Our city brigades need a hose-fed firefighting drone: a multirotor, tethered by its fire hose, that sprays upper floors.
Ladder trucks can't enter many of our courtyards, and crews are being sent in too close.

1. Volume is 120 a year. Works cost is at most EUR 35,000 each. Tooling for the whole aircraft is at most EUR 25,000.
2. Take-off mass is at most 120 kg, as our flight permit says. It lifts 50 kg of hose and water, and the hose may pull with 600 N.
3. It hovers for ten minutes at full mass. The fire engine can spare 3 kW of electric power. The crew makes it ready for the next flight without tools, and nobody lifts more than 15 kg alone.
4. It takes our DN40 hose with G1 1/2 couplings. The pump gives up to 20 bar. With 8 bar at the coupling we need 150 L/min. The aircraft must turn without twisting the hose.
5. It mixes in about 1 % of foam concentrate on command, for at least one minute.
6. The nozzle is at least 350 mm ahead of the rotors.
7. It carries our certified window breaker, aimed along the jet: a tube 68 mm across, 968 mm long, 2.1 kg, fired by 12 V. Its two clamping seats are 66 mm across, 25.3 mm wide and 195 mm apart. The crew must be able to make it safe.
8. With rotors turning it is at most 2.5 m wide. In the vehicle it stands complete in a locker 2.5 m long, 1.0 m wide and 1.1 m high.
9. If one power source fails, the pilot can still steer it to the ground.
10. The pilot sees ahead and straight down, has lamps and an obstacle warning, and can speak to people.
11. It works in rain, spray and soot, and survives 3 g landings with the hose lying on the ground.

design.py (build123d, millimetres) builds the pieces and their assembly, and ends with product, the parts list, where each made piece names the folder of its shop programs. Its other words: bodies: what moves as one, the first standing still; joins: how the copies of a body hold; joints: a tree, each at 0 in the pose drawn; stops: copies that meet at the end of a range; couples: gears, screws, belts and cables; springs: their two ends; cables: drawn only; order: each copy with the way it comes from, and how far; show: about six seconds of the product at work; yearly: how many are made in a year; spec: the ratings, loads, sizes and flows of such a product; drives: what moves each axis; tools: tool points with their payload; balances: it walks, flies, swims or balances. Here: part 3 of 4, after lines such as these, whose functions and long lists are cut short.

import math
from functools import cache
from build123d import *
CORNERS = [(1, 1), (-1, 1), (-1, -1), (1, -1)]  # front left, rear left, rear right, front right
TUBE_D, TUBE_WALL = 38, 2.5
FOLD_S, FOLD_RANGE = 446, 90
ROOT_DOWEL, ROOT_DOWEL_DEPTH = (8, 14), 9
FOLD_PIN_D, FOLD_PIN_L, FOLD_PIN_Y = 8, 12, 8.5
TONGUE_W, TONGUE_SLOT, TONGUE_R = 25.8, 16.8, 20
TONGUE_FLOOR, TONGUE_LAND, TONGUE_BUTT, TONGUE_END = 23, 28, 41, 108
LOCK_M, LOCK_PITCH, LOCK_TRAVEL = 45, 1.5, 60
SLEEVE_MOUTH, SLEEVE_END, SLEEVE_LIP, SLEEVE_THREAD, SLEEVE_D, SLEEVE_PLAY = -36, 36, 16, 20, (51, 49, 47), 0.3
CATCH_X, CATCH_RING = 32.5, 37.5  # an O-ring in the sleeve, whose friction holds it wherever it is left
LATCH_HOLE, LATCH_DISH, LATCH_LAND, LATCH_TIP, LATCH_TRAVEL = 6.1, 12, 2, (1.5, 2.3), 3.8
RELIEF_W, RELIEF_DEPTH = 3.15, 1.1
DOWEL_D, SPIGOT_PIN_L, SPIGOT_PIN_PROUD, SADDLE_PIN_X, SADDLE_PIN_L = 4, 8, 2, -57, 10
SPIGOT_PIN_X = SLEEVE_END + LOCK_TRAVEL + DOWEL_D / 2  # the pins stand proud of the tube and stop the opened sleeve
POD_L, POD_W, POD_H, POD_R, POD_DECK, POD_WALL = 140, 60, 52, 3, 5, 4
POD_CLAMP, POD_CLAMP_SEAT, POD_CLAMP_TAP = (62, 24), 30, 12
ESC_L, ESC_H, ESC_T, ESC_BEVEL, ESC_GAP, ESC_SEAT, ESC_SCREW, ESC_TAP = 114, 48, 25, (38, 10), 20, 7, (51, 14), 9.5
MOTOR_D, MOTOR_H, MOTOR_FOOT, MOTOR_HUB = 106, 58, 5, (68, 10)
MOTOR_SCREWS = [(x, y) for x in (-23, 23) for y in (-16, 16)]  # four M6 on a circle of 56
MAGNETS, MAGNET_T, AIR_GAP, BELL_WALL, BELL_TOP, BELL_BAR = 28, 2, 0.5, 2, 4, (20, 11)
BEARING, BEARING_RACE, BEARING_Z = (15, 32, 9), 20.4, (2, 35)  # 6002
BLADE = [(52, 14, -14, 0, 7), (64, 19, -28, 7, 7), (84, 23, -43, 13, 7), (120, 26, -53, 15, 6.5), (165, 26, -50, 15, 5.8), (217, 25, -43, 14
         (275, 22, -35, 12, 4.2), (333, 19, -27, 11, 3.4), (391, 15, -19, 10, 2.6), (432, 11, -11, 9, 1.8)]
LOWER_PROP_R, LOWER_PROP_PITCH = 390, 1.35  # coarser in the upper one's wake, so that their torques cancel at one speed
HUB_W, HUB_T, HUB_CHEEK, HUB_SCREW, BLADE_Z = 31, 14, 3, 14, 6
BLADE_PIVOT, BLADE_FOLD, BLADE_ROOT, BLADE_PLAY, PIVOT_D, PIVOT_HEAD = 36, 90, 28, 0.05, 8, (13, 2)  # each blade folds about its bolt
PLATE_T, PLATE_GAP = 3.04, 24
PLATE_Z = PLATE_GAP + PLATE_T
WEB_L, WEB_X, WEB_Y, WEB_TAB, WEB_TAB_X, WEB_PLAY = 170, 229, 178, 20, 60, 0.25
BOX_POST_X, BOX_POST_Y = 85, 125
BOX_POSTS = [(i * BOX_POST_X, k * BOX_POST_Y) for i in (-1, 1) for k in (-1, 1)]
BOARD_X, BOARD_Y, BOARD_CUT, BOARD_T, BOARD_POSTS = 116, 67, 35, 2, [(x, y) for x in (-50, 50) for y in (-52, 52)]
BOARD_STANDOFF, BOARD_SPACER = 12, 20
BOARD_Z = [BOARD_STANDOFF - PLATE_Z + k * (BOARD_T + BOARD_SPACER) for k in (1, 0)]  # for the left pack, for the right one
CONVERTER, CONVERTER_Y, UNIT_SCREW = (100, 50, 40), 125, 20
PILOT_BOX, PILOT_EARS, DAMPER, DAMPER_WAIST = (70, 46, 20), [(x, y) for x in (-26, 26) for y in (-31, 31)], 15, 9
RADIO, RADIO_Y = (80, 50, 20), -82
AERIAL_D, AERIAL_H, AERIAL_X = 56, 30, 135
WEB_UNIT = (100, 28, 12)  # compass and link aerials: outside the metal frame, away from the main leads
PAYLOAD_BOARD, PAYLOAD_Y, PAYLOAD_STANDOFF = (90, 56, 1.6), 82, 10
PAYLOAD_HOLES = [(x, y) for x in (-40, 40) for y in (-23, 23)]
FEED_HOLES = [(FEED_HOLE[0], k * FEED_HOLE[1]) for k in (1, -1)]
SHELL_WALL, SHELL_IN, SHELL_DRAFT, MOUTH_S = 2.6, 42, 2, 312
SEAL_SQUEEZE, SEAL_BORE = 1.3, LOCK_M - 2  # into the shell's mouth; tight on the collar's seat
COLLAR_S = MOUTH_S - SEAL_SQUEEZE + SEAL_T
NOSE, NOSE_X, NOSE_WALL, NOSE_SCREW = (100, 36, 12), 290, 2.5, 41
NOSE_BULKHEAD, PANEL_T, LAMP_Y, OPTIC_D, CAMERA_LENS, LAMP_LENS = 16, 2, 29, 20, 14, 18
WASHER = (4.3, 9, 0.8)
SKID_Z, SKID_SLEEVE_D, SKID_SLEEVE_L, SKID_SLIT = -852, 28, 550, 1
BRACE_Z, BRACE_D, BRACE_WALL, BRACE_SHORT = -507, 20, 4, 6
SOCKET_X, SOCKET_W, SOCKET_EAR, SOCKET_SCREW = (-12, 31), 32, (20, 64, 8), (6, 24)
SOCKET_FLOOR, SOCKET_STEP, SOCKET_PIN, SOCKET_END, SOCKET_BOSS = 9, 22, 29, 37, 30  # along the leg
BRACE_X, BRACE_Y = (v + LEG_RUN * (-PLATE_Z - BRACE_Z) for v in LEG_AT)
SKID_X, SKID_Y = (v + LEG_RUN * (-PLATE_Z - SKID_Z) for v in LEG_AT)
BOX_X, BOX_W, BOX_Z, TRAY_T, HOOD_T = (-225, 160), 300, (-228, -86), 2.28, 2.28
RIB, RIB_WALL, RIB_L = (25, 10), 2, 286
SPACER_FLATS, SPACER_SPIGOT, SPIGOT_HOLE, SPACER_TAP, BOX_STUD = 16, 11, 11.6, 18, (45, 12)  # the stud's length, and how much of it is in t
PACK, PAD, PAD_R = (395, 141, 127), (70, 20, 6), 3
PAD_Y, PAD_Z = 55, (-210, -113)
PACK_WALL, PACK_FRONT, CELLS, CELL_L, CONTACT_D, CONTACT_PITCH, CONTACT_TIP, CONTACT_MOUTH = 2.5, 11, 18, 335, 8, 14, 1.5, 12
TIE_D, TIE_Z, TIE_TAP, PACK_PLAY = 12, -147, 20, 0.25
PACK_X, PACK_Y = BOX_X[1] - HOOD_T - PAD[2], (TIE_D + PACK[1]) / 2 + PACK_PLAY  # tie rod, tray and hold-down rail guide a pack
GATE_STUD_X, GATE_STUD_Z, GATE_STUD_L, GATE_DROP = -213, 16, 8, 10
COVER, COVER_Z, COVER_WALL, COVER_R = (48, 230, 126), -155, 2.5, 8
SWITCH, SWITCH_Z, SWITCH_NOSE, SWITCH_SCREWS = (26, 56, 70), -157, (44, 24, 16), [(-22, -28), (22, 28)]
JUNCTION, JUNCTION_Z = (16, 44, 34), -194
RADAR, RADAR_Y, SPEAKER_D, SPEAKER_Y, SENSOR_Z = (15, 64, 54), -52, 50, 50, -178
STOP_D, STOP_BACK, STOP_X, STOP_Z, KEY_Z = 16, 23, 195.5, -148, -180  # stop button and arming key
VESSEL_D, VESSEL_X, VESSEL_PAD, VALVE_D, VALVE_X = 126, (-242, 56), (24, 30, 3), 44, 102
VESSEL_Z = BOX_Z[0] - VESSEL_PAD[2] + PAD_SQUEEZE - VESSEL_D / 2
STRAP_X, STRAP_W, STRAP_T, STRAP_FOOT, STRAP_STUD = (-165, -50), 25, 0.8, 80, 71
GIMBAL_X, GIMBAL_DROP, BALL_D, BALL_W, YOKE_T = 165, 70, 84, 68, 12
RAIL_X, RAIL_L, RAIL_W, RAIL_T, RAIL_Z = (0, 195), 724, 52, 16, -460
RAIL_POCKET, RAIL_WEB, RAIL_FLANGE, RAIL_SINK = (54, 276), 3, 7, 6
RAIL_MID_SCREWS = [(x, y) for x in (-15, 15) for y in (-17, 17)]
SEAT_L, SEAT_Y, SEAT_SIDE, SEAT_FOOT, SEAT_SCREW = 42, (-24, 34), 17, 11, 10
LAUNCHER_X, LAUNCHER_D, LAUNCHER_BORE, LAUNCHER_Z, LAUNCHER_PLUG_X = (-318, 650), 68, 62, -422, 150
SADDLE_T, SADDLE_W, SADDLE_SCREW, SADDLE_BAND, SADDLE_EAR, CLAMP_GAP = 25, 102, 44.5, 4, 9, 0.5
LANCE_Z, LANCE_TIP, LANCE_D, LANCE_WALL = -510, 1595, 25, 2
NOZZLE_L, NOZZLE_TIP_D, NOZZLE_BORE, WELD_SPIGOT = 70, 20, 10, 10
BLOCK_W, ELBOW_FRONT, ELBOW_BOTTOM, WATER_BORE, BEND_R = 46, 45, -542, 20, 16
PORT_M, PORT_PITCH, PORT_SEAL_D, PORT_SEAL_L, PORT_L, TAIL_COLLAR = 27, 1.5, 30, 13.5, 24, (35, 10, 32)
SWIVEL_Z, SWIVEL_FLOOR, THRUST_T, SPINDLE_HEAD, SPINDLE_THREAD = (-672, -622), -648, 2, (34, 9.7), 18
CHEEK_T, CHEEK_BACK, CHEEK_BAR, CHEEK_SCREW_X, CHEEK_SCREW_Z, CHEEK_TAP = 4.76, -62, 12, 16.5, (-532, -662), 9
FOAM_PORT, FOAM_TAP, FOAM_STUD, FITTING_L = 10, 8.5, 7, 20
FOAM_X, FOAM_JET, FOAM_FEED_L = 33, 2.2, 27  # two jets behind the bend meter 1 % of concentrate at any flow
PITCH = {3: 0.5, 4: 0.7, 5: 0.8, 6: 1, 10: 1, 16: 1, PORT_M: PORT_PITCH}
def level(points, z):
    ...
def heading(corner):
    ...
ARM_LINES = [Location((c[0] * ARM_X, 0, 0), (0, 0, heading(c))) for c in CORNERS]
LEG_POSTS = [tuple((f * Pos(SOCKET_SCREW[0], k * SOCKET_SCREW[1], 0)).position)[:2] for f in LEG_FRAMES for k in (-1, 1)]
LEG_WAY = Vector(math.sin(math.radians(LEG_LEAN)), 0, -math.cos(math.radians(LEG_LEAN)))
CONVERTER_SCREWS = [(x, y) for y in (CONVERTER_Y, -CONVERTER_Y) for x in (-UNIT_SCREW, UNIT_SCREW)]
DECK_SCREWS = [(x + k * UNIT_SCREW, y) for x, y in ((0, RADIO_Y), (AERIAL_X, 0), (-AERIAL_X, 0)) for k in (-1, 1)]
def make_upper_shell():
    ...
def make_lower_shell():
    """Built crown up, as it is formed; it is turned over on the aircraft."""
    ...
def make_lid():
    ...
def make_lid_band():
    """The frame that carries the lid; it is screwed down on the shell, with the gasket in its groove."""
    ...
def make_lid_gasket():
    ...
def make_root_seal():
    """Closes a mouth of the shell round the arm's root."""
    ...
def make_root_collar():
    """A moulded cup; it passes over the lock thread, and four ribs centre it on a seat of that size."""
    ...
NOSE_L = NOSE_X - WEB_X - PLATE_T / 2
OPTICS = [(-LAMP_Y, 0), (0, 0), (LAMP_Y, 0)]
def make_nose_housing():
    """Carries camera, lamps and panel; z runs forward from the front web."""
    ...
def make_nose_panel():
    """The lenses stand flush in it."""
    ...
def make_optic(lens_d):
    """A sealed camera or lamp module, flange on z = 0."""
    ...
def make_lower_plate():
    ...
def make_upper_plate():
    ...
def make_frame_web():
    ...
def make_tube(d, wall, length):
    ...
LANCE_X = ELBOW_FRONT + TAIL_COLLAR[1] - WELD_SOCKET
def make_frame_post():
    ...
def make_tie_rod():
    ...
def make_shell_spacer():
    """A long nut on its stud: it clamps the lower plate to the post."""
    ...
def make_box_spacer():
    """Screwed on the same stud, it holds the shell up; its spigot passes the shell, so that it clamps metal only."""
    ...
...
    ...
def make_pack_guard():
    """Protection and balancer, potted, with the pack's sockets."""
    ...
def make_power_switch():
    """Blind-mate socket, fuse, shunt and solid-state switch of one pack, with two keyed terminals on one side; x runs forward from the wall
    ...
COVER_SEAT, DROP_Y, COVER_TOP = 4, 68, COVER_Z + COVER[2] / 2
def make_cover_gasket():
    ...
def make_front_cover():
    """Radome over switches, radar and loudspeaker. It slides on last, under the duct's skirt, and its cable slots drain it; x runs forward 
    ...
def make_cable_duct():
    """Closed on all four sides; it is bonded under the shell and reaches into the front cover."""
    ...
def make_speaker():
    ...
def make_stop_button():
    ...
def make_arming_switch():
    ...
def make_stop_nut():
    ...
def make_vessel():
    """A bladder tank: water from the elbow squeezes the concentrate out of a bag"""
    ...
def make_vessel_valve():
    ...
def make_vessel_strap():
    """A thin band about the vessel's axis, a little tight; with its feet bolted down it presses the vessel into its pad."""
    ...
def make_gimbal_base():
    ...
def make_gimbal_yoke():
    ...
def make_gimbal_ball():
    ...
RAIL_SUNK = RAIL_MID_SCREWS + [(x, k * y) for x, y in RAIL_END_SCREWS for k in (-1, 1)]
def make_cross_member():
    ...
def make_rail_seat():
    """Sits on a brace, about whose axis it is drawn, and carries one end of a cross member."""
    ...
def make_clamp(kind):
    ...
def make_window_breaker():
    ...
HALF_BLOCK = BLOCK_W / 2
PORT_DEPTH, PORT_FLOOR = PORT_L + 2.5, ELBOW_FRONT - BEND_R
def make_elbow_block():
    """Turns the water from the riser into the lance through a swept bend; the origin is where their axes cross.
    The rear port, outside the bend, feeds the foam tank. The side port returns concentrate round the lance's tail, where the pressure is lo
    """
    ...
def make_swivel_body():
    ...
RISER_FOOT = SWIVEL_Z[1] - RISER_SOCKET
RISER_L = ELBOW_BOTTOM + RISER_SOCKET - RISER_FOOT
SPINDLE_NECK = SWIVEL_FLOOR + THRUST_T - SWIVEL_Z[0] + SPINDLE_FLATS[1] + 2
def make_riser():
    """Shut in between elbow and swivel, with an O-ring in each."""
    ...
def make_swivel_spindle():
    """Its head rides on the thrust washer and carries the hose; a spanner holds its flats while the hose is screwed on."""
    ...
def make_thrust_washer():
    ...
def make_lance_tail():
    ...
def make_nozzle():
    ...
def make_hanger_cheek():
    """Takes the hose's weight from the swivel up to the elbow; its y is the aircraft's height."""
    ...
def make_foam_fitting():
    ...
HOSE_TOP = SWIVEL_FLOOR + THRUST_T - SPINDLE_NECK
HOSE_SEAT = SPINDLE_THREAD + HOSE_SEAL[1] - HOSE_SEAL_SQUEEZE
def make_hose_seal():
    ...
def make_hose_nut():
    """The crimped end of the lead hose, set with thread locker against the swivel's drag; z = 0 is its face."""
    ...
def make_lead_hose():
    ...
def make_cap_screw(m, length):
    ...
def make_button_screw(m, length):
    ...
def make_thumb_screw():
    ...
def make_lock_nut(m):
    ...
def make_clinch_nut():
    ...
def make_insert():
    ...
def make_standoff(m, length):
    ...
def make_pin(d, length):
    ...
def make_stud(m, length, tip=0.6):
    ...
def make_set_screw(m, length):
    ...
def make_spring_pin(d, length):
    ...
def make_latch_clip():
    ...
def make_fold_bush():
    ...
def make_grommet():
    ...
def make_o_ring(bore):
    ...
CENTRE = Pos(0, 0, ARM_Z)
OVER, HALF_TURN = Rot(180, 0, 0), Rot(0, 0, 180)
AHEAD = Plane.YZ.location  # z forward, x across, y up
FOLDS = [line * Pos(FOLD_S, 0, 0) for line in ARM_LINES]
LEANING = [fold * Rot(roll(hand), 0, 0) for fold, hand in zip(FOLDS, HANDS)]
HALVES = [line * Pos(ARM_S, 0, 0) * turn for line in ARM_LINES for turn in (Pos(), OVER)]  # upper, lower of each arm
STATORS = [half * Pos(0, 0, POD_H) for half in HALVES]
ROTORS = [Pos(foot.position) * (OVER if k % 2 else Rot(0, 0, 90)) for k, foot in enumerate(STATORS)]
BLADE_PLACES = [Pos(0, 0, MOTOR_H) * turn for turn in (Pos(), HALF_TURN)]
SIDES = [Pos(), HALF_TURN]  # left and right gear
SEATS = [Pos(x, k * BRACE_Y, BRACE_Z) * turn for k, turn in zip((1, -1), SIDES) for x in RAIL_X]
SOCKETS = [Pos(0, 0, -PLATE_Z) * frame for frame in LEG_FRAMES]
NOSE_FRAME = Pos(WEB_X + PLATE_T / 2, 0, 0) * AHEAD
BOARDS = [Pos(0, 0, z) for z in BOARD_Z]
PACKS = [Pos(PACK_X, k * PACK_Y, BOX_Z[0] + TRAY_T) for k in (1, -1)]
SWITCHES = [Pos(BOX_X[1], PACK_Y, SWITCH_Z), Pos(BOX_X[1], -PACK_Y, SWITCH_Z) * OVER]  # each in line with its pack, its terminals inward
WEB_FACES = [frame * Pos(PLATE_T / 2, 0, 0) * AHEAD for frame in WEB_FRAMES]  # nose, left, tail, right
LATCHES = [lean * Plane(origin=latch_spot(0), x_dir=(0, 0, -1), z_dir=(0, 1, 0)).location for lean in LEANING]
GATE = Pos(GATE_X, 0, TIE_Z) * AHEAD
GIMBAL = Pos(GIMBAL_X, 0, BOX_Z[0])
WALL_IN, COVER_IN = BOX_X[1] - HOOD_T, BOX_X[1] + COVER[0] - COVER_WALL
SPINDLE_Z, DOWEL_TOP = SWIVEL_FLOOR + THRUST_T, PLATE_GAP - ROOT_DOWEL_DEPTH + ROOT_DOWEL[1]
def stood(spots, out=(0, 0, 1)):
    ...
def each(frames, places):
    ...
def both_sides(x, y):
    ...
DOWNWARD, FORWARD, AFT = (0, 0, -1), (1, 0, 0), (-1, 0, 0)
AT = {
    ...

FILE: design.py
    "Root seal": each(ARM_LINES, [Pos(MOUTH_S - SEAL_SQUEEZE, 0, 0) * AHEAD]), "Root collar": each(ARM_LINES, [Pos(COLLAR_S, 0, 0) * AHEAD]),
    "Nose housing": [NOSE_FRAME], "Nose panel": [NOSE_FRAME * Pos(0, 0, NOSE_L - PANEL_T)],
    "Front camera": each([NOSE_FRAME], stood(level(OPTICS[1:2], NOSE_L - NOSE_BULKHEAD))), "Headlight": each([NOSE_FRAME], stood(level(OPTICS[::2], NOSE_L - NOSE_BULKHEAD))),
    "Nose insert": stood([(WEB_X + PLATE_T / 2, k * NOSE_SCREW, 0) for k in (-1, 1)], AFT), "Nose screw": stood([(WEB_X - PLATE_T / 2, k * NOSE_SCREW, 0) for k in (-1, 1)], AFT),
    "Board standoff": stood(level(BOARD_POSTS, -PLATE_Z)), "Power board": BOARDS,
    "Board spacer": stood(level(BOARD_POSTS, BOARD_Z[1] + BOARD_T)), "Board screw": stood(level(BOARD_POSTS, BOARD_Z[0] + BOARD_T)),
    **{name: each(BOARDS, places) for name, (places, _) in SOCKETS_ON_BOARD.items()},
    "Payload converter": [Pos(0, CONVERTER_Y, -PLATE_GAP)], "Avionics converter": [Pos(0, -CONVERTER_Y, -PLATE_GAP)],
    "Converter screw": stood(level(CONVERTER_SCREWS, -PLATE_Z), DOWNWARD),
    "Grommet": stood(level(FEED_HOLES, PLATE_GAP)), "Damper": stood(level(PILOT_EARS, PLATE_Z)), "Damper nut": stood(level(PILOT_EARS, PLATE_GAP), DOWNWARD),
    "Flight controller": [Pos(0, 0, PLATE_Z + DAMPER)], "Flight controller screw": stood(level(PILOT_EARS, PLATE_Z + DAMPER + 3)),
    "Radio": [Pos(0, RADIO_Y, PLATE_Z)], "RTK aerial": [Pos(k * AERIAL_X, 0, PLATE_Z) for k in (1, -1)], "Deck screw": stood(level(DECK_SCREWS, PLATE_GAP), DOWNWARD),
    "Compass": WEB_FACES[2:3], "Link aerial": WEB_FACES[1::2], "Web screw": each(WEB_FACES[1:], stood([(k * NOSE_SCREW, 0, -PLATE_T) for k in (-1, 1)], DOWNWARD)),
    "Payload standoff": stood([(x, y + PAYLOAD_Y, PLATE_GAP) for x, y in PAYLOAD_HOLES]), "Payload board": [Pos(0, PAYLOAD_Y, PLATE_GAP + PAYLOAD_STANDOFF)],
    "Payload board screw": stood([(x, y + PAYLOAD_Y, PLATE_GAP + PAYLOAD_STANDOFF + PAYLOAD_BOARD[2]) for x, y in PAYLOAD_HOLES]),
    # arms
    "Sleeve catch ring": each(FOLDS, stood([(CATCH_X, 0, 0)], FORWARD)), "Fold pin": each(LEANING, both_sides(0, FOLD_PIN_Y)), "Fold bush": each(LEANING, both_sides(0, TONGUE_W / 2)),
    "Arm tongue": LEANING, "Lock sleeve": FOLDS, "Spigot pin": each(LEANING, both_sides(SPIGOT_PIN_X, TUBE_D / 2 + SPIGOT_PIN_PROUD - SPIGOT_PIN_L)),
    "Latch pin": LATCHES, "Latch clip": each(LATCHES, [Pos(0, 0, CLIP_Y)]), "Latch spring": each(LATCHES, [Pos(0, 0, -TONGUE_SLOT / 2)]),
    "Arm tube A": each(FOLDS[::2], [Pos(TONGUE_BUTT, 0, 0)]), "Arm tube B": each(FOLDS[1::2], [Pos(TONGUE_BUTT, 0, 0)]),
    "Motor mount": HALVES, "Saddle pin": each(HALVES, [Pos(SADDLE_PIN_X, 0, SADDLE_PIN_Z)]), "Mount screw": each(HALVES, stood(level(POD_THROUGH, POD_CLAMP_SEAT))),
    "Motor screw": each(HALVES, stood(level(MOTOR_SCREWS, POD_H - POD_DECK), DOWNWARD)),
    "Controller spacer": each(HALVES, stood([(x, POD_W / 2, z) for x, z in ESC_HOLES], (0, 1, 0))), "Speed controller": each(HALVES, [Pos(0, POD_W / 2 + ESC_GAP, 0)]),
    "Controller screw": each(HALVES, stood([(x, POD_W / 2 + ESC_GAP + ESC_SEAT, z) for x, z in ESC_HOLES], (0, 1, 0))),
    "Motor base": STATORS, "Motor stator": STATORS, "Motor winding": STATORS, "Motor bearing outer ring": each(STATORS, [Pos(0, 0, z) for z in BEARING_Z]),
    "Motor bell": ROTORS, "Motor magnet ring": ROTORS, "Motor shaft": ROTORS, "Motor bearing inner ring": each(ROTORS, [Pos(0, 0, z) for z in BEARING_Z]),
    "Upper propeller": each(ROTORS[::2], [Pos(0, 0, MOTOR_H)]), "Lower propeller": each(ROTORS[1::2], [Pos(0, 0, MOTOR_H)]),
    "Upper propeller blade": each(ROTORS[::2], BLADE_PLACES), "Lower propeller blade": each(ROTORS[1::2], BLADE_PLACES),
    "Propeller screw": each(ROTORS, [Pos(k * HUB_SCREW, 0, MOTOR_H + HUB_T) for k in (-1, 1)]),
    # landing gear
    "Skid loop": SIDES, "Left brace": [Pos(0, BRACE_Y, BRACE_Z)], "Right brace": [HALF_TURN * Pos(0, BRACE_Y, BRACE_Z)],
    "Skid sleeve": each(SIDES, [Pos(-SKID_SLEEVE_L / 2, SKID_Y, SKID_Z) * AHEAD * Rot(0, 0, -150)]),
    "Leg socket": SOCKETS, "Leg pin": each(SOCKETS, stood([LEG_WAY * SOCKET_PIN + Vector(0, SOCKET_BOSS / 2, 0)], (0, 1, 0))),
    "Leg screw": stood(level(LEG_POSTS, -PLATE_Z - SOCKET_EAR[2]), DOWNWARD),
    "Rail seat": SEATS, "Seat screw": each(SEATS, stood([(k * SEAT_SCREW, 0, -BRACE_D / 2) for k in (-1, 1)], DOWNWARD)),
    # battery box
    "Box stud": stood(level(BOX_POSTS, BOX_STUD[1] - BOX_STUD[0] - PLATE_GAP), DOWNWARD),
    "Shell spacer": stood(level(BOX_POSTS, -SHELL_IN)), "Box spacer": stood(level(BOX_POSTS, BOX_Z[1])), "Box screw": stood(level(BOX_POSTS, BOX_Z[1] - HOOD_T - RIB_WALL), DOWNWARD),
    "Box tray": [Pos(0, 0, BOX_Z[0])], "Box hood": [Pos(0, 0, BOX_Z[1])], "Roof rib": [Pos(0, 0, BOX_Z[1] + RIB[1] / 2)],
    "Hold-down rail": [Pos(0, k * BOX_POST_Y, BOX_Z[1] - HOOD_T - RIB[1] / 2) for k in (1, -1)],
    "Gate stud": [p for k in (1, -1) for p in stood([(x, k * HOOD_W / 2, z) for x, z in GATE_STUDS], (0, k, 0))],
    "Wall nut": stood([(WALL_IN, y, z) for y, z in WALL_NUTS], AFT), "Floor stud": stood(level(STRAP_STUDS + CAMERA_STUDS, BOX_Z[0] + TRAY_T), DOWNWARD),
    "Pack pad": [Pos(PACK_X, y, z) * AHEAD for y in (-PAD_Y, PAD_Y) for z in PAD_Z], "Tie rod": stood([(WALL_IN, 0, TIE_Z)], AFT), "Tie screw": stood([(BOX_X[1], 0, TIE_Z)], FORWARD),
    "Battery case": PACKS, "Battery cell stack": PACKS, "Battery protection": PACKS,
    "Battery gate": [GATE], "Gate pad": each([GATE], [Pos(k * PACK_Y, 0, HOOD_T) for k in (1, -1)]), "Gate screw": stood([(GATE_X, 0, TIE_Z)], AFT),
    "Switch contact": each(SWITCHES, stood([(-SWITCH_NOSE[2], y, 0) for _, y, _ in PACK_SOCKETS], AFT)),
    "Power switch": SWITCHES, "Switch screw": stood([(BOX_X[1] + SWITCH[0], y, z) for y, z in WALL_NUTS[4:]], FORWARD),
    "Junction block": [Pos(BOX_X[1], 0, JUNCTION_Z) * AHEAD], "Front cover": [Pos(BOX_X[1], 0, COVER_Z)], "Cover screw": stood([(BOX_X[1] + COVER_SEAT, y, z) for y, z in WALL_NUTS[:4]], FORWARD),
    "Obstacle radar": [Pos(COVER_IN - RADAR[0], RADAR_Y, SENSOR_Z) * AHEAD], "Loudspeaker": [Pos(COVER_IN, SPEAKER_Y, SENSOR_Z) * AHEAD],
    "Cover gasket": [Pos(BOX_X[1], 0, COVER_Z) * AHEAD], "Cable duct": [Pos()],
    "Stop button": stood([(STOP_X, COVER[1] / 2, STOP_Z)], (0, 1, 0)), "Arming switch": stood([(STOP_X, COVER[1] / 2, KEY_Z)], (0, 1, 0)),
    "Stop nut": [Pos(STOP_X, COVER[1] / 2 - COVER_WALL, z) * Rot(90, 0, 0) for z in (STOP_Z, KEY_Z)],
    "Vessel pad": [Pos(x, 0, BOX_Z[0] - VESSEL_PAD[2]) for x in STRAP_X], "Foam vessel": [Pos(0, 0, VESSEL_Z)], "Foam valve": [Pos(0, 0, VESSEL_Z)],
    "Vessel strap": [Pos(x, 0, VESSEL_Z) for x in STRAP_X], "Strap nut": stood(level(STRAP_STUDS, BOX_Z[0] - STRAP_T), DOWNWARD),
    "Gimbal base": [GIMBAL], "Gimbal yoke": [GIMBAL], "Gimbal camera": [GIMBAL * Pos(0, 0, -GIMBAL_DROP)], "Gimbal nut": stood(level(CAMERA_STUDS, BOX_Z[0] - 3), DOWNWARD),
    # payload rack and water path
    "Cross member": [Pos(x, 0, RAIL_Z) for x in RAIL_X], "Rail screw": stood([(a + x, y, RAIL_Z - RAIL_SINK) for a in RAIL_X for x, y in RAIL_SUNK[4:]]),
    "Launcher saddle": [Pos(x, 0, LAUNCHER_Z) * OVER for x in RAIL_X], "Launcher strap": [Pos(x, 0, LAUNCHER_Z) for x in RAIL_X], "Window breaker": [Pos(0, 0, LAUNCHER_Z)],
    "Launcher screw": stood([(x, k * SADDLE_SCREW, LAUNCHER_Z + SADDLE_EAR) for x in RAIL_X for k in (-1, 1)]),
    "Lance saddle": [Pos(RAIL_X[1], 0, LANCE_Z)], "Lance cap": [Pos(RAIL_X[1], 0, LANCE_Z) * OVER], "Lance screw": stood([(RAIL_X[1] + x, y, RAIL_Z - RAIL_SINK) for x, y in RAIL_MID_SCREWS]),
    "Lance tail": [Pos(ELBOW_FRONT, 0, LANCE_Z)], "Lance tube": stood([(LANCE_X, 0, LANCE_Z)], FORWARD), "Nozzle": [Pos(LANCE_TIP - NOZZLE_L, 0, LANCE_Z)],
    "Lance seal": stood([(ELBOW_FRONT - 5, 0, LANCE_Z)], FORWARD),
    "Elbow block": [Pos(0, 0, LANCE_Z)], "Elbow screw": stood(level(RAIL_MID_SCREWS, RAIL_Z - RAIL_SINK)), "Foam fitting": stood([(-HALF_BLOCK, 0, LANCE_Z)], AFT) + stood([(FOAM_X, HALF_BLOCK, LANCE_Z)], (0, 1, 0)),
    "Riser": [Pos(0, 0, RISER_FOOT)], "Plug seal": [Pos(0, 0, RISER_FOOT + 6)], "Stem seal": [Pos(0, 0, RISER_FOOT + RISER_L - 6), Pos(0, 0, SPINDLE_Z - 12)],
    "Swivel body": [Pos(0, 0, SWIVEL_Z[0])], "Thrust washer": [Pos(0, 0, SWIVEL_FLOOR)], "Swivel spindle": [Pos(0, 0, SPINDLE_Z)],
    "Hanger cheek": [Pos(0, y, 0) * Rot(90, 0, 0) for y in (HALF_BLOCK + CHEEK_T, -HALF_BLOCK)],
    "Cheek screw": [p for side in (1, -1) for p in stood([(k * CHEEK_SCREW_X, side * (HALF_BLOCK + CHEEK_T), z) for k in (-1, 1) for z in CHEEK_SCREW_Z], (0, side, 0))],
    "Hose seal": [Pos(0, 0, HOSE_TOP - HOSE_SEAT)], "Hose nut": [Pos(0, 0, HOSE_TOP)], "Lead hose": [Pos(0, 0, HOSE_TOP)],
}


def placed(name, piece):
    return [CENTRE * place * piece for place in AT[name]]


if __name__ == "__main__":
    assembly = Compound(children=[
        *placed("Lower plate", make_lower_plate()),  # Lower plate
        *placed("Upper plate", make_upper_plate()),  # Upper plate
        *placed("Frame web", make_frame_web()),  # Frame web
        *placed("Frame post", make_frame_post()),  # Frame post
        *placed("Post screw", make_button_screw(6, 12)),  # Post screw
        *placed("Lower post screw", make_button_screw(6, 12)),  # Lower post screw
        *placed("Upper root dowel", make_spring_pin(*ROOT_DOWEL)),  # Upper root dowel
        *placed("Lower root dowel", make_spring_pin(*ROOT_DOWEL)),  # Lower root dowel
        *placed("Root fork A", make_root_fork(1)),  # Root fork A
        *placed("Root fork B", make_root_fork(-1)),  # Root fork B
        *placed("Upper root screw", make_button_screw(6, 12)),  # Upper root screw
        *placed("Lower root screw", make_button_screw(6, 12)),  # Lower root screw
        *placed("Upper shell", make_upper_shell()),  # Upper shell
        *placed("Lower shell", make_lower_shell()),  # Lower shell
        *placed("Hatch standoff", make_standoff(4, 18)),  # Hatch standoff
        *placed("Lid gasket", make_lid_gasket()),  # Lid gasket
        *placed("Lid band", make_lid_band()),  # Lid band
        *placed("Lid", make_lid()),  # Lid
        *placed("Hatch washer", make_tube(WASHER[1], (WASHER[1] - WASHER[0]) / 2, WASHER[2])),  # Hatch washer
        *placed("Hatch screw", make_button_screw(4, 12)),  # Hatch screw
        *placed("Root seal", make_root_seal()),  # Root seal
        *placed("Root collar", make_root_collar()),  # Root collar
        *placed("Nose housing", make_nose_housing()),  # Nose housing
        *placed("Nose panel", make_nose_panel()),  # Nose panel
        *placed("Front camera", make_optic(CAMERA_LENS)),  # Front camera
        *placed("Headlight", make_optic(LAMP_LENS)),  # Headlight
        *placed("Nose insert", make_insert()),  # Nose insert
        *placed("Nose screw", make_button_screw(4, 8)),  # Nose screw
        *placed("Board standoff", make_standoff(4, BOARD_STANDOFF)),  # Board standoff
        *placed("Power board", make_power_board()),  # Power board
        *placed("Board spacer", make_tube(8, 1.85, BOARD_SPACER)),  # Board spacer
        *placed("Board screw", make_cap_screw(4, 35)),  # Board screw
        *placed("Motor plug", make_plug("Motor plug")),  # Motor plug
        *placed("Battery plug", make_plug("Battery plug")),  # Battery plug
        *placed("Converter plug", make_plug("Converter plug")),  # Converter plug
        *placed("Payload converter", make_converter()),  # Payload converter
        *placed("Avionics converter", make_converter()),  # Avionics converter
        *placed("Converter screw", make_button_screw(4, 10)),  # Converter screw
        *placed("Grommet", make_grommet()),  # Grommet
        *placed("Damper", make_damper()),  # Damper
        *placed("Damper nut", make_lock_nut(4)),  # Damper nut
        *placed("Flight controller", make_flight_controller()),  # Flight controller
        *placed("Flight controller screw", make_button_screw(4, 8)),  # Flight controller screw
        *placed("Radio", make_case(RADIO, 3, UNIT_SCREW)),  # Radio
        *placed("RTK aerial", make_aerial()),  # RTK aerial
        *placed("Deck screw", make_button_screw(4, 10)),  # Deck screw
        *placed("Compass", make_case(WEB_UNIT, 4, NOSE_SCREW)),  # Compass
        *placed("Link aerial", make_case(WEB_UNIT, 4, NOSE_SCREW)),  # Link aerial
        *placed("Web screw", make_button_screw(4, 10)),  # Web screw
        *placed("Payload standoff", make_standoff(3, PAYLOAD_STANDOFF)),  # Payload standoff
        *placed("Payload board", make_payload_board()),  # Payload board
        *placed("Payload board screw", make_button_screw(3, 6)),  # Payload board screw
        *placed("Sleeve catch ring", make_o_ring(CATCH_RING)),  # Sleeve catch ring
        *placed("Fold pin", make_pin(FOLD_PIN_D, FOLD_PIN_L)),  # Fold pin
        *placed("Fold bush", make_fold_bush()),  # Fold bush
        *placed("Arm tongue", make_arm_tongue()),  # Arm tongue
        *placed("Lock sleeve", make_lock_sleeve()),  # Lock sleeve
        *placed("Latch pin", make_latch_pin()),  # Latch pin
        *placed("Latch clip", make_latch_clip()),  # Latch clip
        *placed("Latch spring", make_latch_spring()),  # Latch spring
        *placed("Spigot pin", make_pin(DOWEL_D, SPIGOT_PIN_L)),  # Spigot pin
        *placed("Arm tube A", make_arm_tube(1)),  # Arm tube A
        *placed("Arm tube B", make_arm_tube(-1)),  # Arm tube B
        *placed("Motor mount", make_motor_mount()),  # Motor mount
        *placed("Saddle pin", make_pin(DOWEL_D, SADDLE_PIN_L)),  # Saddle pin
        *placed("Mount screw", make_cap_screw(5, 40)),  # Mount screw
        *placed("Motor screw", make_cap_screw(6, 14)),  # Motor screw
        *placed("Controller spacer", make_tube(8, 1.85, ESC_GAP)),  # Controller spacer
        *placed("Speed controller", make_speed_controller()),  # Speed controller
        *placed("Controller screw", make_cap_screw(4, 35)),  # Controller screw
        *placed("Motor base", make_motor_base()),  # Motor base
        *placed("Motor stator", make_motor_stator()),  # Motor stator
        *placed("Motor winding", make_motor_winding()),  # Motor winding
        *placed("Motor bearing outer ring", make_bearing_ring(True)),  # Motor bearing outer ring
        *placed("Motor bell", make_motor_bell()),  # Motor bell
        *placed("Motor magnet ring", make_motor_magnets()),  # Motor magnet ring
        *placed("Motor shaft", make_motor_shaft()),  # Motor shaft
        *placed("Motor bearing inner ring", make_bearing_ring(False)),  # Motor bearing inner ring
        *placed("Upper propeller", make_propeller_hub()),  # Upper propeller
        *placed("Upper propeller blade", make_propeller_blade(BLADE[-1][0], 1)),  # Upper propeller blade
        *placed("Lower propeller", make_propeller_hub()),  # Lower propeller
        *placed("Lower propeller blade", make_propeller_blade(LOWER_PROP_R, -1, LOWER_PROP_PITCH)),  # Lower propeller blade
        *placed("Propeller screw", make_button_screw(6, 25)),  # Propeller screw
        *placed("Skid loop", make_skid_loop()),  # Skid loop

        *placed("Left brace", make_skid_brace(1)),  # Left brace
        *placed("Right brace", make_skid_brace(-1)),  # Right brace
        *placed("Skid sleeve", make_skid_sleeve()),  # Skid sleeve
        *placed("Leg socket", make_leg_socket()),  # Leg socket
        *placed("Leg pin", make_spring_pin(6, SOCKET_BOSS)),  # Leg pin
        *placed("Leg screw", make_cap_screw(6, 20)),  # Leg screw
        *placed("Rail seat", make_rail_seat()),  # Rail seat
        *placed("Seat screw", make_button_screw(5, 30)),  # Seat screw
        *placed("Box stud", make_set_screw(6, BOX_STUD[0])),  # Box stud
        *placed("Shell spacer", make_shell_spacer()),  # Shell spacer
        *placed("Box spacer", make_box_spacer()),  # Box spacer
        *placed("Box screw", make_cap_screw(6, 16)),  # Box screw
        *placed("Box tray", make_box_tray()),  # Box tray
        *placed("Box hood", make_box_hood()),  # Box hood
        *placed("Roof rib", make_roof_rib()),  # Roof rib
        *placed("Hold-down rail", make_hold_down()),  # Hold-down rail
        *placed("Gate stud", make_standoff(4, GATE_STUD_L)),  # Gate stud
        *placed("Wall nut", make_clinch_nut()),  # Wall nut
        *placed("Floor stud", make_stud(5, 12)),  # Floor stud
        *placed("Pack pad", make_pad(PAD)),  # Pack pad
        *placed("Tie rod", make_tie_rod()),  # Tie rod
        *placed("Tie screw", make_button_screw(6, 16)),  # Tie screw
        *placed("Battery case", make_battery_case()),  # Battery case
        *placed("Battery cell stack", make_cell_stack()),  # Battery cell stack
        *placed("Battery protection", make_pack_guard()),  # Battery protection
        *placed("Battery gate", make_battery_gate()),  # Battery gate
        *placed("Gate pad", make_pad(PAD)),  # Gate pad
        *placed("Gate screw", make_thumb_screw()),  # Gate screw
        *placed("Power switch", make_power_switch()),  # Power switch
        *placed("Switch contact", make_stud(CONTACT_D, CONTACT_L, CONTACT_TIP)),  # Switch contact
        *placed("Switch screw", make_button_screw(4, 30)),  # Switch screw
        *placed("Junction block", make_case((JUNCTION[1], JUNCTION[2], JUNCTION[0]))),  # Junction block
        *placed("Cable duct", make_cable_duct()),  # Cable duct
        *placed("Cover gasket", make_cover_gasket()),  # Cover gasket
        *placed("Front cover", make_front_cover()),  # Front cover
        *placed("Cover screw", make_cap_screw(4, 10)),  # Cover screw
        *placed("Obstacle radar", make_case((RADAR[1], RADAR[2], RADAR[0]), 4)),  # Obstacle radar
        *placed("Loudspeaker", make_speaker()),  # Loudspeaker
        *placed("Stop button", make_stop_button()),  # Stop button
        *placed("Arming switch", make_arming_switch()),  # Arming switch
        *placed("Stop nut", make_stop_nut()),  # Stop nut
        *placed("Vessel pad", make_pad(VESSEL_PAD)),  # Vessel pad
        *placed("Foam vessel", make_vessel()),  # Foam vessel
        *placed("Foam valve", make_vessel_valve()),  # Foam valve
        *placed("Vessel strap", make_vessel_strap()),  # Vessel strap
        *placed("Strap nut", make_lock_nut(5)),  # Strap nut
        *placed("Gimbal base", make_gimbal_base()),  # Gimbal base
        *placed("Gimbal yoke", make_gimbal_yoke()),  # Gimbal yoke
        *placed("Gimbal camera", make_gimbal_ball()),  # Gimbal camera
        *placed("Gimbal nut", make_lock_nut(5)),  # Gimbal nut
        *placed("Cross member", make_cross_member()),  # Cross member
        *placed("Rail screw", make_cap_screw(5, 20)),  # Rail screw
        *placed("Launcher saddle", make_clamp("launcher saddle")),  # Launcher saddle
        *placed("Launcher strap", make_clamp("launcher strap")),  # Launcher strap
        *placed("Window breaker", make_window_breaker()),  # Window breaker
        *placed("Launcher screw", make_cap_screw(5, 60)),  # Launcher screw
        *placed("Lance saddle", make_clamp("lance saddle")),  # Lance saddle
        *placed("Lance cap", make_clamp("lance cap")),  # Lance cap
        *placed("Lance screw", make_cap_screw(5, 60)),  # Lance screw
        *placed("Lance tail", make_lance_tail()),  # Lance tail
        *placed("Lance tube", make_lance_tube()),  # Lance tube
        *placed("Nozzle", make_nozzle()),  # Nozzle
        *placed("Lance seal", make_o_ring(26.5)),  # Lance seal
        *placed("Elbow block", make_elbow_block()),  # Elbow block
        *placed("Elbow screw", make_cap_screw(5, 20)),  # Elbow screw
        *placed("Foam fitting", make_foam_fitting()),  # Foam fitting
        *placed("Riser", make_riser()),  # Riser
        *placed("Plug seal", make_o_ring(31.5)),  # Plug seal
        *placed("Stem seal", make_o_ring(24.5)),  # Stem seal
        *placed("Swivel body", make_swivel_body()),  # Swivel body
        *placed("Thrust washer", make_thrust_washer()),  # Thrust washer
        *placed("Swivel spindle", make_swivel_spindle()),  # Swivel spindle
        *placed("Hanger cheek", make_hanger_cheek()),  # Hanger cheek
        *placed("Cheek screw", make_button_screw(5, 12)),  # Cheek screw
        *placed("Hose seal", make_hose_seal()),  # Hose seal
        *placed("Hose nut", make_hose_nut()),  # Hose nut
        *placed("Lead hose", make_lead_hose()),  # Lead hose
    ])


# ---------------------------------------------------------------- pieces
ALLOY, HARD_ALLOY, SHEET_ALLOY = "aluminium 6061-T6", "aluminium 7075-T6", "aluminium 5052-H32"
BLACK, GREY = "#262628 anodised", "#48484a anodised"
MOTOR = "brushless outrunner motor 9238, 100 KV, 18S, 5 kW rated, 9 kW peak, class H winding, N42SH magnets, with two sealed 6002 bearings"
BATTERY = "lithium battery pack 18S 67 V 40 Ah, 300 A, 600 A peak, with protection, balancer and thermistor"
SWITCH_UNIT = "floating blind-mate battery socket with 350 A slow fuse, shunt and self-powered solid-state anti-spark switch 100 V 400 A, 800 A peak, enable and remote-off inputs, IP67"
UPPER_PROPELLER = "folding carbon propeller 34 x 16 inch, anticlockwise, 5500 rpm, with friction hinges of 1 N m"
LOWER_PROPELLER = "folding carbon propeller 31 x 20 inch, clockwise, 5500 rpm, with friction hinges of 1 N m"
GIMBAL_UNIT = "camera gimbal 12 V 8 W with two direct-drive motors, angle sensors and isolators"
VESSEL = "foam concentrate bladder tank 3 L, 25 bar, with water jacket, check valve and solenoid valve 12 V 6 W"
HOSE = "smooth-bore braided lead hose DN20, liner ribbed outside, 25 bar, bend radius 80, with full-bore nut M27 x 1.5 and G1 1/2 coupling"


def made(folder, material, finish, **more):
    return {"folder": folder, "material": material, "finish": finish, **more}


def unit(name, material, finish, grams, **more):
    return {"bought": name, "material": material, "finish": finish, "grams": grams, **more}


def fastener(name, material="stainless steel 304"):
    """The aircraft works in spray and shakes: screws are stainless with a dry thread-locking patch, and nuts have nylon inserts."""
    return {"bought": name, "material": material, "finish": "blackened steel"}


def taps(points, m, start, end, male=False):
    return [{"male": male, "d": m, "pitch": PITCH[m], "from": [x, y, start], "to": [x, y, end]} for x, y in points]


def thread_on_x(male, m, start, end):
    return [{"male": male, "d": m, "pitch": LOCK_PITCH, "from": [start, 0, 0], "to": [end, 0, 0]}]


PIECES = {
    "Lower plate": made("lower_plate", ALLOY, BLACK),
    "Upper plate": made("upper_plate", ALLOY, BLACK),
    "Frame web": made("frame_web", ALLOY, BLACK),
    "Frame post": made("frame_post", ALLOY, "aluminium"),
    "Post screw": fastener("ISO7380 M6x12"),
    "Lower post screw": fastener("ISO7380 M6x12"),
    "Upper root dowel": unit("slotted spring pin ISO 8752 8 x 14, stainless", "stainless spring steel 301", "steel", 3.1),
    "Lower root dowel": unit("slotted spring pin ISO 8752 8 x 14, stainless", "stainless spring steel 301", "steel", 3.1),
    "Root fork A": made("root_fork_a", HARD_ALLOY, BLACK, threads=thread_on_x(True, LOCK_M, *LOCK_THREAD[::-1])),
    "Root fork B": made("root_fork_b", HARD_ALLOY, BLACK, threads=thread_on_x(True, LOCK_M, *LOCK_THREAD[::-1])),
    "Upper root screw": fastener("ISO7380 M6x12"),
    "Lower root screw": fastener("ISO7380 M6x12"),
    "Upper shell": made("upper_shell", "ASA", "#ff7418 plastic"),
    "Lower shell": made("lower_shell", "ASA", "#ff7418 plastic"),
    "Hatch standoff": {"bought": "STANDOFF M4x18"},
    "Lid gasket": made("lid_gasket", "foam", "black rubber"),
    "Lid band": made("lid_band", "ASA", "#2b2b2d plastic"),
    "Lid": made("lid", "ASA", "#ff7418 plastic"),
    "Hatch washer": {"bought": "NYLON M4", "finish": "black plastic"},
    "Hatch screw": fastener("ISO7380 M4x12"),
    "Root seal": made("root_seal", "rubber EPDM", "black rubber"),
    "Root collar": made("root_collar", "ASA", "#ff7418 plastic"),
    "Nose housing": made("nose_housing", "PA12", "#2b2b2d plastic"),
    "Nose panel": made("nose_panel", "acrylic", "#3c3e42 plastic"),
    "Front camera": unit("camera module 2 MP 12 V 2 W, sealed", "aluminium", "black paint", 25),
    "Headlight": unit("LED lamp module 12 V 3 W, sealed", "aluminium", "dark grey paint", 20),
    "Nose insert": {"bought": "INSERT M4x6"},
    "Nose screw": fastener("ISO7380 M4x8"),
    "Board standoff": {"bought": "STANDOFF M4x12"},
    "Power board": made("power_board", "FR4", "black"),
    "Board spacer": unit("aluminium round spacer M4 x 20, plain, outside 8", "aluminium", "aluminium", 1.93),
    "Board screw": fastener("ISO4762 M4x35"),
    "Motor plug": unit("keyed plug and board socket 100 V 90 A, 180 A peak, mated", "nylon", "yellow plastic", 16),
    "Battery plug": unit("keyed plug and board socket 100 V 300 A, 600 A peak, mated", "nylon", "yellow plastic", 45),
    "Converter plug": unit("XT30 keyed plug and board socket 15 A, mated", "nylon", "yellow plastic", 3),
    "Payload converter": unit("DC converter 50 to 80 V to 12 V 300 W, two fused inputs", "aluminium", "aluminium", 260, threads=taps([(-UNIT_SCREW, 0), (UNIT_SCREW, 0)], 4, 0, 9)),
    "Avionics converter": unit("DC converter 50 to 80 V to twice 5 V 50 W, two fused inputs", "aluminium", "aluminium", 200, threads=taps([(-UNIT_SCREW, 0), (UNIT_SCREW, 0)], 4, 0, 9)),
    "Converter screw": fastener("ISO7380 M4x10"),
    "Grommet": unit("rubber grommet for a 12 mm hole, 12 x 8, 3 mm panel", "rubber", "black rubber", 1.03, flexible=True),
    "Damper": unit("silicone gel isolator 15 x 15 M4, 0.6 N/mm, for 20 to 60 g, stud 10 mm and tapped hole", "silicone", "black rubber", 4, threads=taps([(0, 0)], 4, DAMPER, DAMPER - 6) + taps([(0, 0)], 4, 0, -10, True)),
    "Damper nut": fastener("ISO10511 M4"),
    "Flight controller": unit("flight controller 5 V 5 W with three IMUs, barometer, RTK receiver and recorder", "aluminium", "dark grey paint", 110),
    "Flight controller screw": fastener("ISO7380 M4x8"),
    "Radio": unit("control and video radio 5 V 8 W with two video inputs, two aerial sockets and an arming output", "aluminium", "blue paint", 110, threads=taps([(-UNIT_SCREW, 0), (UNIT_SCREW, 0)], 4, 0, 9)),
    "RTK aerial": unit("RTK aerial 5 V", "ABS", "white plastic", 45, threads=taps([(-UNIT_SCREW, 0), (UNIT_SCREW, 0)], 4, 0, 9)),
    "Deck screw": fastener("ISO7380 M4x10"),
    "Compass": unit("compass 5 V, CAN, potted", "ABS", "black plastic", 30, threads=taps([(-NOSE_SCREW, 0), (NOSE_SCREW, 0)], 4, 0, 9)),
    "Link aerial": unit("patch aerial 2.4 GHz, sealed", "ABS", "black plastic", 30, threads=taps([(-NOSE_SCREW, 0), (NOSE_SCREW, 0)], 4, 0, 9)),
    "Web screw": fastener("ISO7380 M4x10"),
    "Payload standoff": {"bought": "STANDOFF M3x10"},
    "Payload board": made("payload_board", "FR4", "green"),
    "Payload board screw": fastener("ISO7380 M3x6"),
    "Sleeve catch ring": {"bought": "ORING 37.5x2"},
    "Fold pin": fastener("ISO2338 8x12", "stainless steel 420"),
    "Fold bush": unit("flanged bronze-backed PTFE bush 8 x 10 x 5.5, flange 15, 5 kN", "bronze", "bronze", 2),
    "Arm tongue": made("arm_tongue", HARD_ALLOY, BLACK),
    "Lock sleeve": made("lock_sleeve", HARD_ALLOY, BLACK, threads=thread_on_x(False, LOCK_M, SLEEVE_MOUTH, SLEEVE_MOUTH + SLEEVE_THREAD)),
    "Latch pin": made("latch_pin", "stainless steel 420", "steel"),
    "Latch clip": {"bought": "DIN6799 5", "material": "stainless spring steel 301"},
    "Latch spring": made("latch_spring", "stainless steel 304", "steel"),
    "Spigot pin": fastener("ISO2338 4x8", "stainless steel 420"),
    "Arm tube A": made("arm_tube_a", ALLOY, BLACK),
    "Arm tube B": made("arm_tube_b", ALLOY, BLACK),
    "Motor mount": made("motor_mount", ALLOY, "aluminium"),
    "Saddle pin": fastener("ISO2338 4x10", "stainless steel 420"),
    "Mount screw": fastener("ISO4762 M5x40"),
    "Motor screw": fastener("ISO4762 M6x14"),
    "Controller spacer": unit("aluminium round spacer M4 x 20, plain, outside 8", "aluminium", "aluminium", 1.93),
    "Speed controller": unit("brushless speed controller 18S 120 A, 220 A peak, potted, CAN, with sealed keyed sockets", "aluminium", "aluminium", 260),
    "Controller screw": fastener("ISO4762 M4x35"),
    "Motor base": unit(MOTOR, "aluminium", "chrome", 165, threads=taps(MOTOR_SCREWS, 6, 0, MOTOR_HUB[1])),
    "Motor stator": unit(MOTOR, "laminated silicon steel", "steel", 545),
    "Motor winding": unit(MOTOR, "copper", "copper", 295),
    "Motor bearing outer ring": unit(MOTOR, "bearing steel", "steel", 20),
    "Motor bell": unit(MOTOR, "aluminium", "chrome", 170, threads=taps([(-HUB_SCREW, 0), (HUB_SCREW, 0)], 6, MOTOR_H, MOTOR_H - BELL_BAR[1])),
    "Motor magnet ring": unit(MOTOR, "steel ring with neodymium magnets", "nickel", 365),
    "Motor shaft": unit(MOTOR, "steel", "steel", 70),
    "Motor bearing inner ring": unit(MOTOR, "bearing steel", "steel", 10),
    "Upper propeller": unit(UPPER_PROPELLER, "aluminium", BLACK, 80),
    "Upper propeller blade": unit(UPPER_PROPELLER, "carbon fibre", "#48484a plastic", 70),
    "Lower propeller": unit(LOWER_PROPELLER, "aluminium", BLACK, 80),
    "Lower propeller blade": unit(LOWER_PROPELLER, "carbon fibre", "#38383a plastic", 62),
    "Propeller screw": fastener("ISO7380 M6x25"),
    "Skid loop": made("skid_loop", ALLOY, "#2b2b2d paint"),
    "Left brace": made("left_brace", ALLOY, "#2b2b2d paint"),
    "Right brace": made("right_brace", ALLOY, "#2b2b2d paint"),
    "Skid sleeve": made("skid_sleeve", "rubber EPDM", "#ff7418 rubber"),
    "Leg socket": made("leg_socket", ALLOY, BLACK),
    "Leg pin": unit("slotted spring pin ISO 8752 6 x 30, stainless", "stainless spring steel 301", "steel", 3.9),
    "Leg screw": fastener("ISO4762 M6x20"),
    "Rail seat": made("rail_seat", ALLOY, BLACK),
    "Seat screw": fastener("ISO7380 M5x30"),
    "Box stud": fastener("ISO4026 M6x45"),
    "Shell spacer": made("shell_spacer", ALLOY, BLACK),
    "Box spacer": made("box_spacer", ALLOY, BLACK),
    "Box screw": fastener("ISO4762 M6x16"),
    "Box tray": made("box_tray", SHEET_ALLOY, "#2b2b2d paint"),
    "Box hood": made("box_hood", SHEET_ALLOY, "#2b2b2d paint"),
    "Roof rib": made("roof_rib", ALLOY, "#2b2b2d paint"),
    "Hold-down rail": made("hold_down_rail", ALLOY, "#2b2b2d paint"),
    "Gate stud": {"bought": "STANDOFF M4x8"},  # self-clinching, flush inside the wall
    "Wall nut": {"bought": "CLINCH M4"},
    "Floor stud": {"bought": "STUD M5x12"},
    "Pack pad": made("pack_pad", "rubber EPDM", "black rubber"),
    "Tie rod": made("tie_rod", "stainless steel 303", "steel"),
    "Tie screw": fastener("ISO7380 M6x16"),
    "Battery case": unit(BATTERY, "PC-ABS V0", "#1e1e20 plastic", 950),
    "Battery cell stack": unit(BATTERY, "lithium pouch cells", "aluminium", 10700),
    "Battery protection": unit(BATTERY, "potted circuit board", "green plastic", 350),
    "Battery gate": made("battery_gate", SHEET_ALLOY, "#2b2b2d paint"),
    "Gate pad": made("gate_pad", "foam", "black rubber"),
    "Gate screw": unit("knurled thumb screw M6 x 20 with nylon locking patch, head 24 x 5", "stainless steel", "blackened steel", 21, threads=taps([(0, 0)], 6, 0, -20, True)),
    "Power switch": unit(SWITCH_UNIT, "aluminium", "dark grey paint", 300),
    "Switch contact": unit(SWITCH_UNIT, "copper", "brass", 6),
    "Switch screw": fastener("ISO7380 M4x30"),
    "Junction block": unit("sealed junction block, ten keyed sockets, 12 V 15 A, data and video, IP67", "nylon", "grey plastic", 35),
    "Cable duct": made("cable_duct", "PA12", "#38383a plastic"),
    "Cover gasket": made("cover_gasket", "foam", "black rubber"),
    "Front cover": made("front_cover", "PA12", "#38383a plastic"),
    "Cover screw": fastener("ISO4762 M4x10"),
    "Obstacle radar": unit("obstacle radar 24 GHz, 1 to 25 m, 12 V 2 W", "ABS", "black plastic", 70),
    "Loudspeaker": unit("weatherproof loudspeaker with amplifier 12 V, 100 W peak", "aluminium", "black paint", 140),
    "Stop button": unit("latching stop switch 16 mm, two separate break contacts, 110 V DC 0.2 A, IP67", "nylon", "red plastic", 14, threads=taps([(0, 0)], STOP_D, 0, -8, True)),
    "Arming switch": unit("key switch 16 mm, two changeover poles, 30 V 1 A, IP67", "brass", "black paint", 25, threads=taps([(0, 0)], STOP_D, 0, -8, True)),
    "Stop nut": unit("panel nut M16 x 1, 19 across flats, 3 high", "brass", "nickel", 3, threads=taps([(0, 0)], STOP_D, 0, 3)),
    "Vessel pad": made("vessel_pad", "rubber EPDM", "black rubber"),
    "Foam vessel": unit(VESSEL, "steel", "#b3201c paint", 1600),
    "Foam valve": unit(VESSEL, "brass", "black paint", 260),
    "Vessel strap": made("vessel_strap", "stainless steel 304", "#b3201c paint", flexible=True),
    "Strap nut": fastener("ISO7040 M5"),
    "Gimbal base": unit(GIMBAL_UNIT, "aluminium", "black paint", 140),
    "Gimbal yoke": unit(GIMBAL_UNIT, "aluminium", "black paint", 150),
    "Gimbal camera": unit(GIMBAL_UNIT, "aluminium", "black paint", 210),
    "Gimbal nut": fastener("ISO7040 M5"),
    "Cross member": made("cross_member", ALLOY, GREY),
    "Rail screw": fastener("ISO4762 M5x20"),
    "Launcher saddle": made("launcher_saddle", ALLOY, BLACK),
    "Launcher strap": made("launcher_strap", ALLOY, BLACK),
    "Window breaker": unit("window breaker for fire service use, 62 mm, certified, 10 to 25 V 50 mA", "aluminium", "chrome", 2140),
    "Launcher screw": fastener("ISO4762 M5x60"),
    "Lance saddle": made("lance_saddle", ALLOY, GREY),
    "Lance cap": made("lance_cap", ALLOY, BLACK),
    "Lance screw": fastener("ISO4762 M5x60"),
    "Lance tail": made("lance_tail", ALLOY, "aluminium", threads=thread_on_x(True, PORT_M, -PORT_L, -PORT_SEAL_L)),
    "Lance tube": made("lance_tube", ALLOY, "aluminium"),
    "Nozzle": made("nozzle", ALLOY, "aluminium"),
    "Lance seal": {"bought": "ORING 26.5x2"},
    "Elbow block": made("elbow_block", ALLOY, BLACK, threads=thread_on_x(False, PORT_M, ELBOW_FRONT - PORT_SEAL_L, ELBOW_FRONT - PORT_DEPTH)),
    "Elbow screw": fastener("ISO4762 M5x20"),
    "Foam fitting": unit("hose fitting M10 x 1 with seal, 25 bar", "stainless steel", "steel", 18, threads=taps([(0, 0)], FOAM_PORT, 0, -FOAM_STUD, True)),
    "Riser": made("riser", ALLOY, "aluminium"),
    "Plug seal": {"bought": "ORING 31.5x2"},
    "Stem seal": {"bought": "ORING 24.5x2"},
    "Swivel body": made("swivel_body", ALLOY, BLACK),
    "Thrust washer": made("thrust_washer", "acetal (POM)", "white plastic"),
    "Swivel spindle": made("swivel_spindle", "stainless steel 316", "steel", threads=taps([(0, 0)], PORT_M, -SPINDLE_NECK - SPINDLE_THREAD, -SPINDLE_NECK - RELIEF_W, True)),
    "Hanger cheek": made("hanger_cheek", ALLOY, BLACK),
    "Cheek screw": fastener("ISO7380 M5x12"),
    "Hose seal": unit("flat hose seal 26 x 20 x 2, EPDM 80 Shore A, 25 bar", "rubber EPDM", "black rubber", 0.4),
    "Hose nut": unit(HOSE, "aluminium", "black paint", 60, threads=taps([(0, 0)], PORT_M, 0, -HOSE_SEAT)),
    "Lead hose": unit(HOSE, "stainless braid on PTFE", "steel", 480),
}


def every(*names):
    return [f"{name}-{k + 1}" for name in names for k in range(len(AT[name]))]


def share(k, parts, *names):
    """The copies that fall to the k-th of so many like parts: 4 arms, 8 motors, 2 sides."""
    return [copy for name in names for n in [len(AT[name]) // parts] for copy in every(name)[k * n:(k + 1) * n]]


def handed(name, k):
    return f"{name} {'AB'[k % 2]}-{k // 2 + 1}"


def spot(frame, *point):
    return [round(v, 3) for v in (CENTRE * frame * Pos(*point)).position]


def way(frame, *vector):
    return [round(v, 6) for v in (frame * Pos(*vector)).position - frame.position]


# ---------------------------------------------------------------- bodies, joints and drives
ARMS = ["front left", "rear left", "rear right", "front right"]
ROTOR_NAMES = [f"{arm} {deck} rotor" for arm in ARMS for deck in ("upper", "lower")]
FIXED_PARTS = ("Motor base", "Motor stator", "Motor winding", "Motor bearing outer ring")
TURNING_PARTS = ("Motor bell", "Motor magnet ring", "Motor shaft", "Motor bearing inner ring")
PROPELLERS = [f"{deck} propeller-{k + 1}" for k in range(4) for deck in ("Upper", "Lower")]
BLADES = [[f"{deck} propeller blade-{2 * k + n}" for n in (1, 2)] for k in range(4) for deck in ("Upper", "Lower")]
UNLOCKED = 360 * LOCK_TRAVEL / LOCK_PITCH
# For transport each hub is set across its arm, and both blades are folded toward the root
PARKED = dict(zip(ROTOR_NAMES, [angle % 360 for c in CORNERS for angle in (heading(c), 90 - heading(c))]))
BLADES_IN = [{f"{rotor} blade 1": BLADE_FOLD, f"{rotor} blade 2": -BLADE_FOLD} for rotor in ROTOR_NAMES]

BODIES = {"frame": ["Lower plate-1"]}
JOINTS, STOPS, COUPLES, DRIVES = [], [], [], []
for k, arm in enumerate(ARMS):
    root, tongue, sleeve, latch = handed("Root fork", k), f"Arm tongue-{k + 1}", f"Lock sleeve-{k + 1}", f"Latch pin-{k + 1}"
    BODIES[f"{arm} arm"] = [handed("Arm tube", k), *share(k, 4, "Arm tongue", "Fold bush", "Spigot pin", "Latch spring", "Motor mount", "Saddle pin", "Mount screw", "Motor screw",
                                                           "Controller spacer", "Speed controller", "Controller screw", *FIXED_PARTS)]
    BODIES[f"{arm} sleeve"] = share(k, 4, "Lock sleeve", "Sleeve catch ring")
    BODIES[f"{arm} button"] = share(k, 4, "Latch pin", "Latch clip")
    # Before an arm is folded its blades are parked, its sleeve is unscrewed and its latch is pressed. The latch catches again at 90 degrees.
    freed = {f"{arm} lock.turn": UNLOCKED, f"{arm} latch": LATCH_TRAVEL} | {rotor: PARKED[rotor] for rotor in ROTOR_NAMES[2 * k:2 * k + 2]} | BLADES_IN[2 * k] | BLADES_IN[2 * k + 1]
    JOINTS += [{"name": f"{arm} fold", "type": "hinge", "on": "frame", "moves": f"{arm} arm", "at": spot(FOLDS[k], 0, 0, 0), "axis": way(LEANING[k], 0, 1, 0), "range": [0, FOLD_RANGE],
                "after": freed, "holds_by": [latch, root]},
               {"name": f"{arm} lock", "type": "turn-slide", "on": f"{arm} arm", "moves": f"{arm} sleeve", "at": spot(FOLDS[k], 0, 0, 0), "axis": way(FOLDS[k], 1, 0, 0),
                "range": {"turn": [0, UNLOCKED], "slide": [0, LOCK_TRAVEL]}, "holds_by": [f"Sleeve catch ring-{k + 1}", tongue]},
               {"name": f"{arm} latch", "type": "slide", "on": f"{arm} arm", "moves": f"{arm} button", "at": spot(LATCHES[k], 0, 0, 0), "axis": way(LATCHES[k], 0, 0, -1),
                "range": [0, LATCH_TRAVEL], "after": {f"{arm} lock.turn": UNLOCKED}}]
    COUPLES += [{"follows": f"{arm} lock.slide", "drive": f"{arm} lock.turn", "ratio": LOCK_PITCH / 360, "between": [root, sleeve]}]
    STOPS += [{"joint": f"{arm} fold", "at": at, "between": [tongue, root]} for at in (0, FOLD_RANGE)]
    STOPS += [{"joint": f"{arm} lock.slide", "at": 0, "between": [sleeve, tongue]}, {"joint": f"{arm} lock.slide", "at": LOCK_TRAVEL, "between": [sleeve, f"Spigot pin-{2 * k + 1}"]},
              {"joint": f"{arm} latch", "at": 0, "between": [f"Latch clip-{k + 1}", tongue]}, {"joint": f"{arm} latch", "at": LATCH_TRAVEL, "between": [latch, root]}]
SPRINGS = [{"copy": f"Latch spring-{k + 1}", "from": [f"{arm} arm", spot(LATCHES[k], 0, 0, -TONGUE_SLOT / 2)], "to": [f"{arm} button", spot(LATCHES[k], 0, 0, CLIP_Y)]} for k, arm in enumerate(ARMS)]
for k, rotor in enumerate(ROTOR_NAMES):
    BODIES[rotor] = [*share(k, 8, *TURNING_PARTS, "Propeller screw"), PROPELLERS[k]]
    JOINTS += [{"name": rotor, "type": "hinge", "on": f"{ARMS[k // 2]} arm", "moves": rotor, "at": spot(STATORS[k], 0, 0, 0), "axis": way(STATORS[k], 0, 0, 1)}]
    DRIVES += [{"joint": rotor, "by": [f"Motor stator-{k + 1}", f"Motor magnet ring-{k + 1}"], "rated": 11, "peak": 20, "speed": 5100 * 6, "brake": False}]
    for name, blade, place in zip(BLADES_IN[k], BLADES[k], BLADE_PLACES):
        BODIES[name] = [blade]
        JOINTS += [{"name": name, "type": "hinge", "on": rotor, "moves": name, "at": spot(ROTORS[k] * place, BLADE_PIVOT, 0, HUB_T / 2), "axis": way(ROTORS[k], 0, 0, 1),
                    "range": [-BLADE_FOLD, BLADE_FOLD], "holds_by": [blade, PROPELLERS[k]]}]
BODIES |= {"hose": ["Swivel spindle-1", "Stem seal-2", "Hose seal-1", "Hose nut-1", "Lead hose-1"], "camera yoke": ["Gimbal yoke-1"], "camera": ["Gimbal camera-1"]}
JOINTS += [{"name": "hose swivel", "type": "hinge", "on": "frame", "moves": "hose", "at": spot(Pos(), 0, 0, SPINDLE_Z), "axis": [0, 0, 1]},
           {"name": "camera pan", "type": "hinge", "on": "frame", "moves": "camera yoke", "at": spot(GIMBAL, 0, 0, -16), "axis": [0, 0, 1], "range": [-90, 90]},
           {"name": "camera tilt", "type": "hinge", "on": "camera yoke", "moves": "camera", "at": spot(GIMBAL, 0, 0, -GIMBAL_DROP), "axis": [0, -1, 0], "range": [-90, 30]}]
DRIVES += [{"joint": "camera pan", "by": ["Gimbal base-1", "Gimbal yoke-1"], "rated": 0.2, "peak": 0.4, "speed": 60, "brake": False},
           {"joint": "camera tilt", "by": ["Gimbal yoke-1", "Gimbal camera-1"], "rated": 0.15, "peak": 0.3, "speed": 60, "brake": False}]


# ---------------------------------------------------------------- joins
def joined(how, name, hosts):
    """Each copy to its host: the copies are dealt evenly over the hosts."""
    return [[copy, host, how] for k, host in enumerate(hosts) for copy in share(k, len(hosts), name)]


ROOTS, TUBES = ([handed(name, k) for k in range(4)] for name in ("Root fork", "Arm tube"))
BRACES = every("Left brace", "Right brace")
JOINS = [
    *joined("press", "Board standoff", ["Lower plate-1"]), *joined("press", "Hatch standoff", ["Upper plate-1"]), *joined("press", "Payload standoff", ["Upper plate-1"]),
    *joined("press", "Nose insert", ["Nose housing-1"]), *joined("press", "Wall nut", ["Box hood-1"]), *joined("press", "Floor stud", ["Box tray-1"]), *joined("press", "Gate stud", ["Box tray-1"]),
    *[join for name in ("Upper root dowel", "Lower root dowel", "Fold pin") for join in joined("press", name, ROOTS)],
    *joined("press", "Fold bush", every("Arm tongue")), *joined("press", "Spigot pin", every("Arm tongue")),
    *joined("press", "Saddle pin", every("Motor mount")), *joined("press", "Leg pin", every("Leg socket")),
    *joined("glue", "Arm tongue", TUBES), *joined("glue", "Root collar", ROOTS), *joined("glue", "Lid", ["Lid band-1"]), *joined("glue", "Lid gasket", ["Lid band-1"]),
    *joined("glue", "Skid sleeve", every("Skid loop")), *joined("glue", "Gate pad", ["Battery gate-1"]), *joined("glue", "Cover gasket", ["Box hood-1"]),
    ["Cable duct-1", "Lower shell-1", "glue"], ["Upper shell-1", "Lower shell-1", "glue"],  # a peelable silicone sealant, which also runs round the nose
    *[join for name in ("Nose panel", "Front camera", "Headlight") for join in joined("glue", name, ["Nose housing-1"])],  # bedded in sealant
    *[join for name in ("Obstacle radar", "Loudspeaker") for join in joined("glue", name, ["Front cover-1"])],
    *joined("glue", "Pack pad", ["Box hood-1"]), *joined("glue", "Junction block", ["Box hood-1"]), *joined("glue", "Vessel pad", ["Box tray-1"]),
    *joined("glue", "Battery cell stack", every("Battery case")), *joined("glue", "Battery protection", every("Battery case")),
    *joined("clamp", "Vessel strap", ["Foam vessel-1"]), ["Hose nut-1", "Lead hose-1", "crimp"], *joined("snap", "Grommet", ["Upper plate-1"]), *joined("snap", "Latch clip", every("Latch pin")),
    # All welds are TIG. Each skid loop is welded to its brace in the T4 temper with 4643 filler, and then aged with it.
    *[[brace, loop, "weld"] for brace, loop in zip(BRACES, every("Skid loop"))], ["Box hood-1", "Box tray-1", "weld"], ["Roof rib-1", "Box hood-1", "weld"], *joined("weld", "Hold-down rail", ["Box hood-1"]),
    ["Lance tail-1", "Lance tube-1", "weld"], ["Nozzle-1", "Lance tube-1", "weld"],
    *[join for name in ("Motor plug", "Battery plug", "Converter plug") for join in joined("solder", name, every("Power board"))],
]
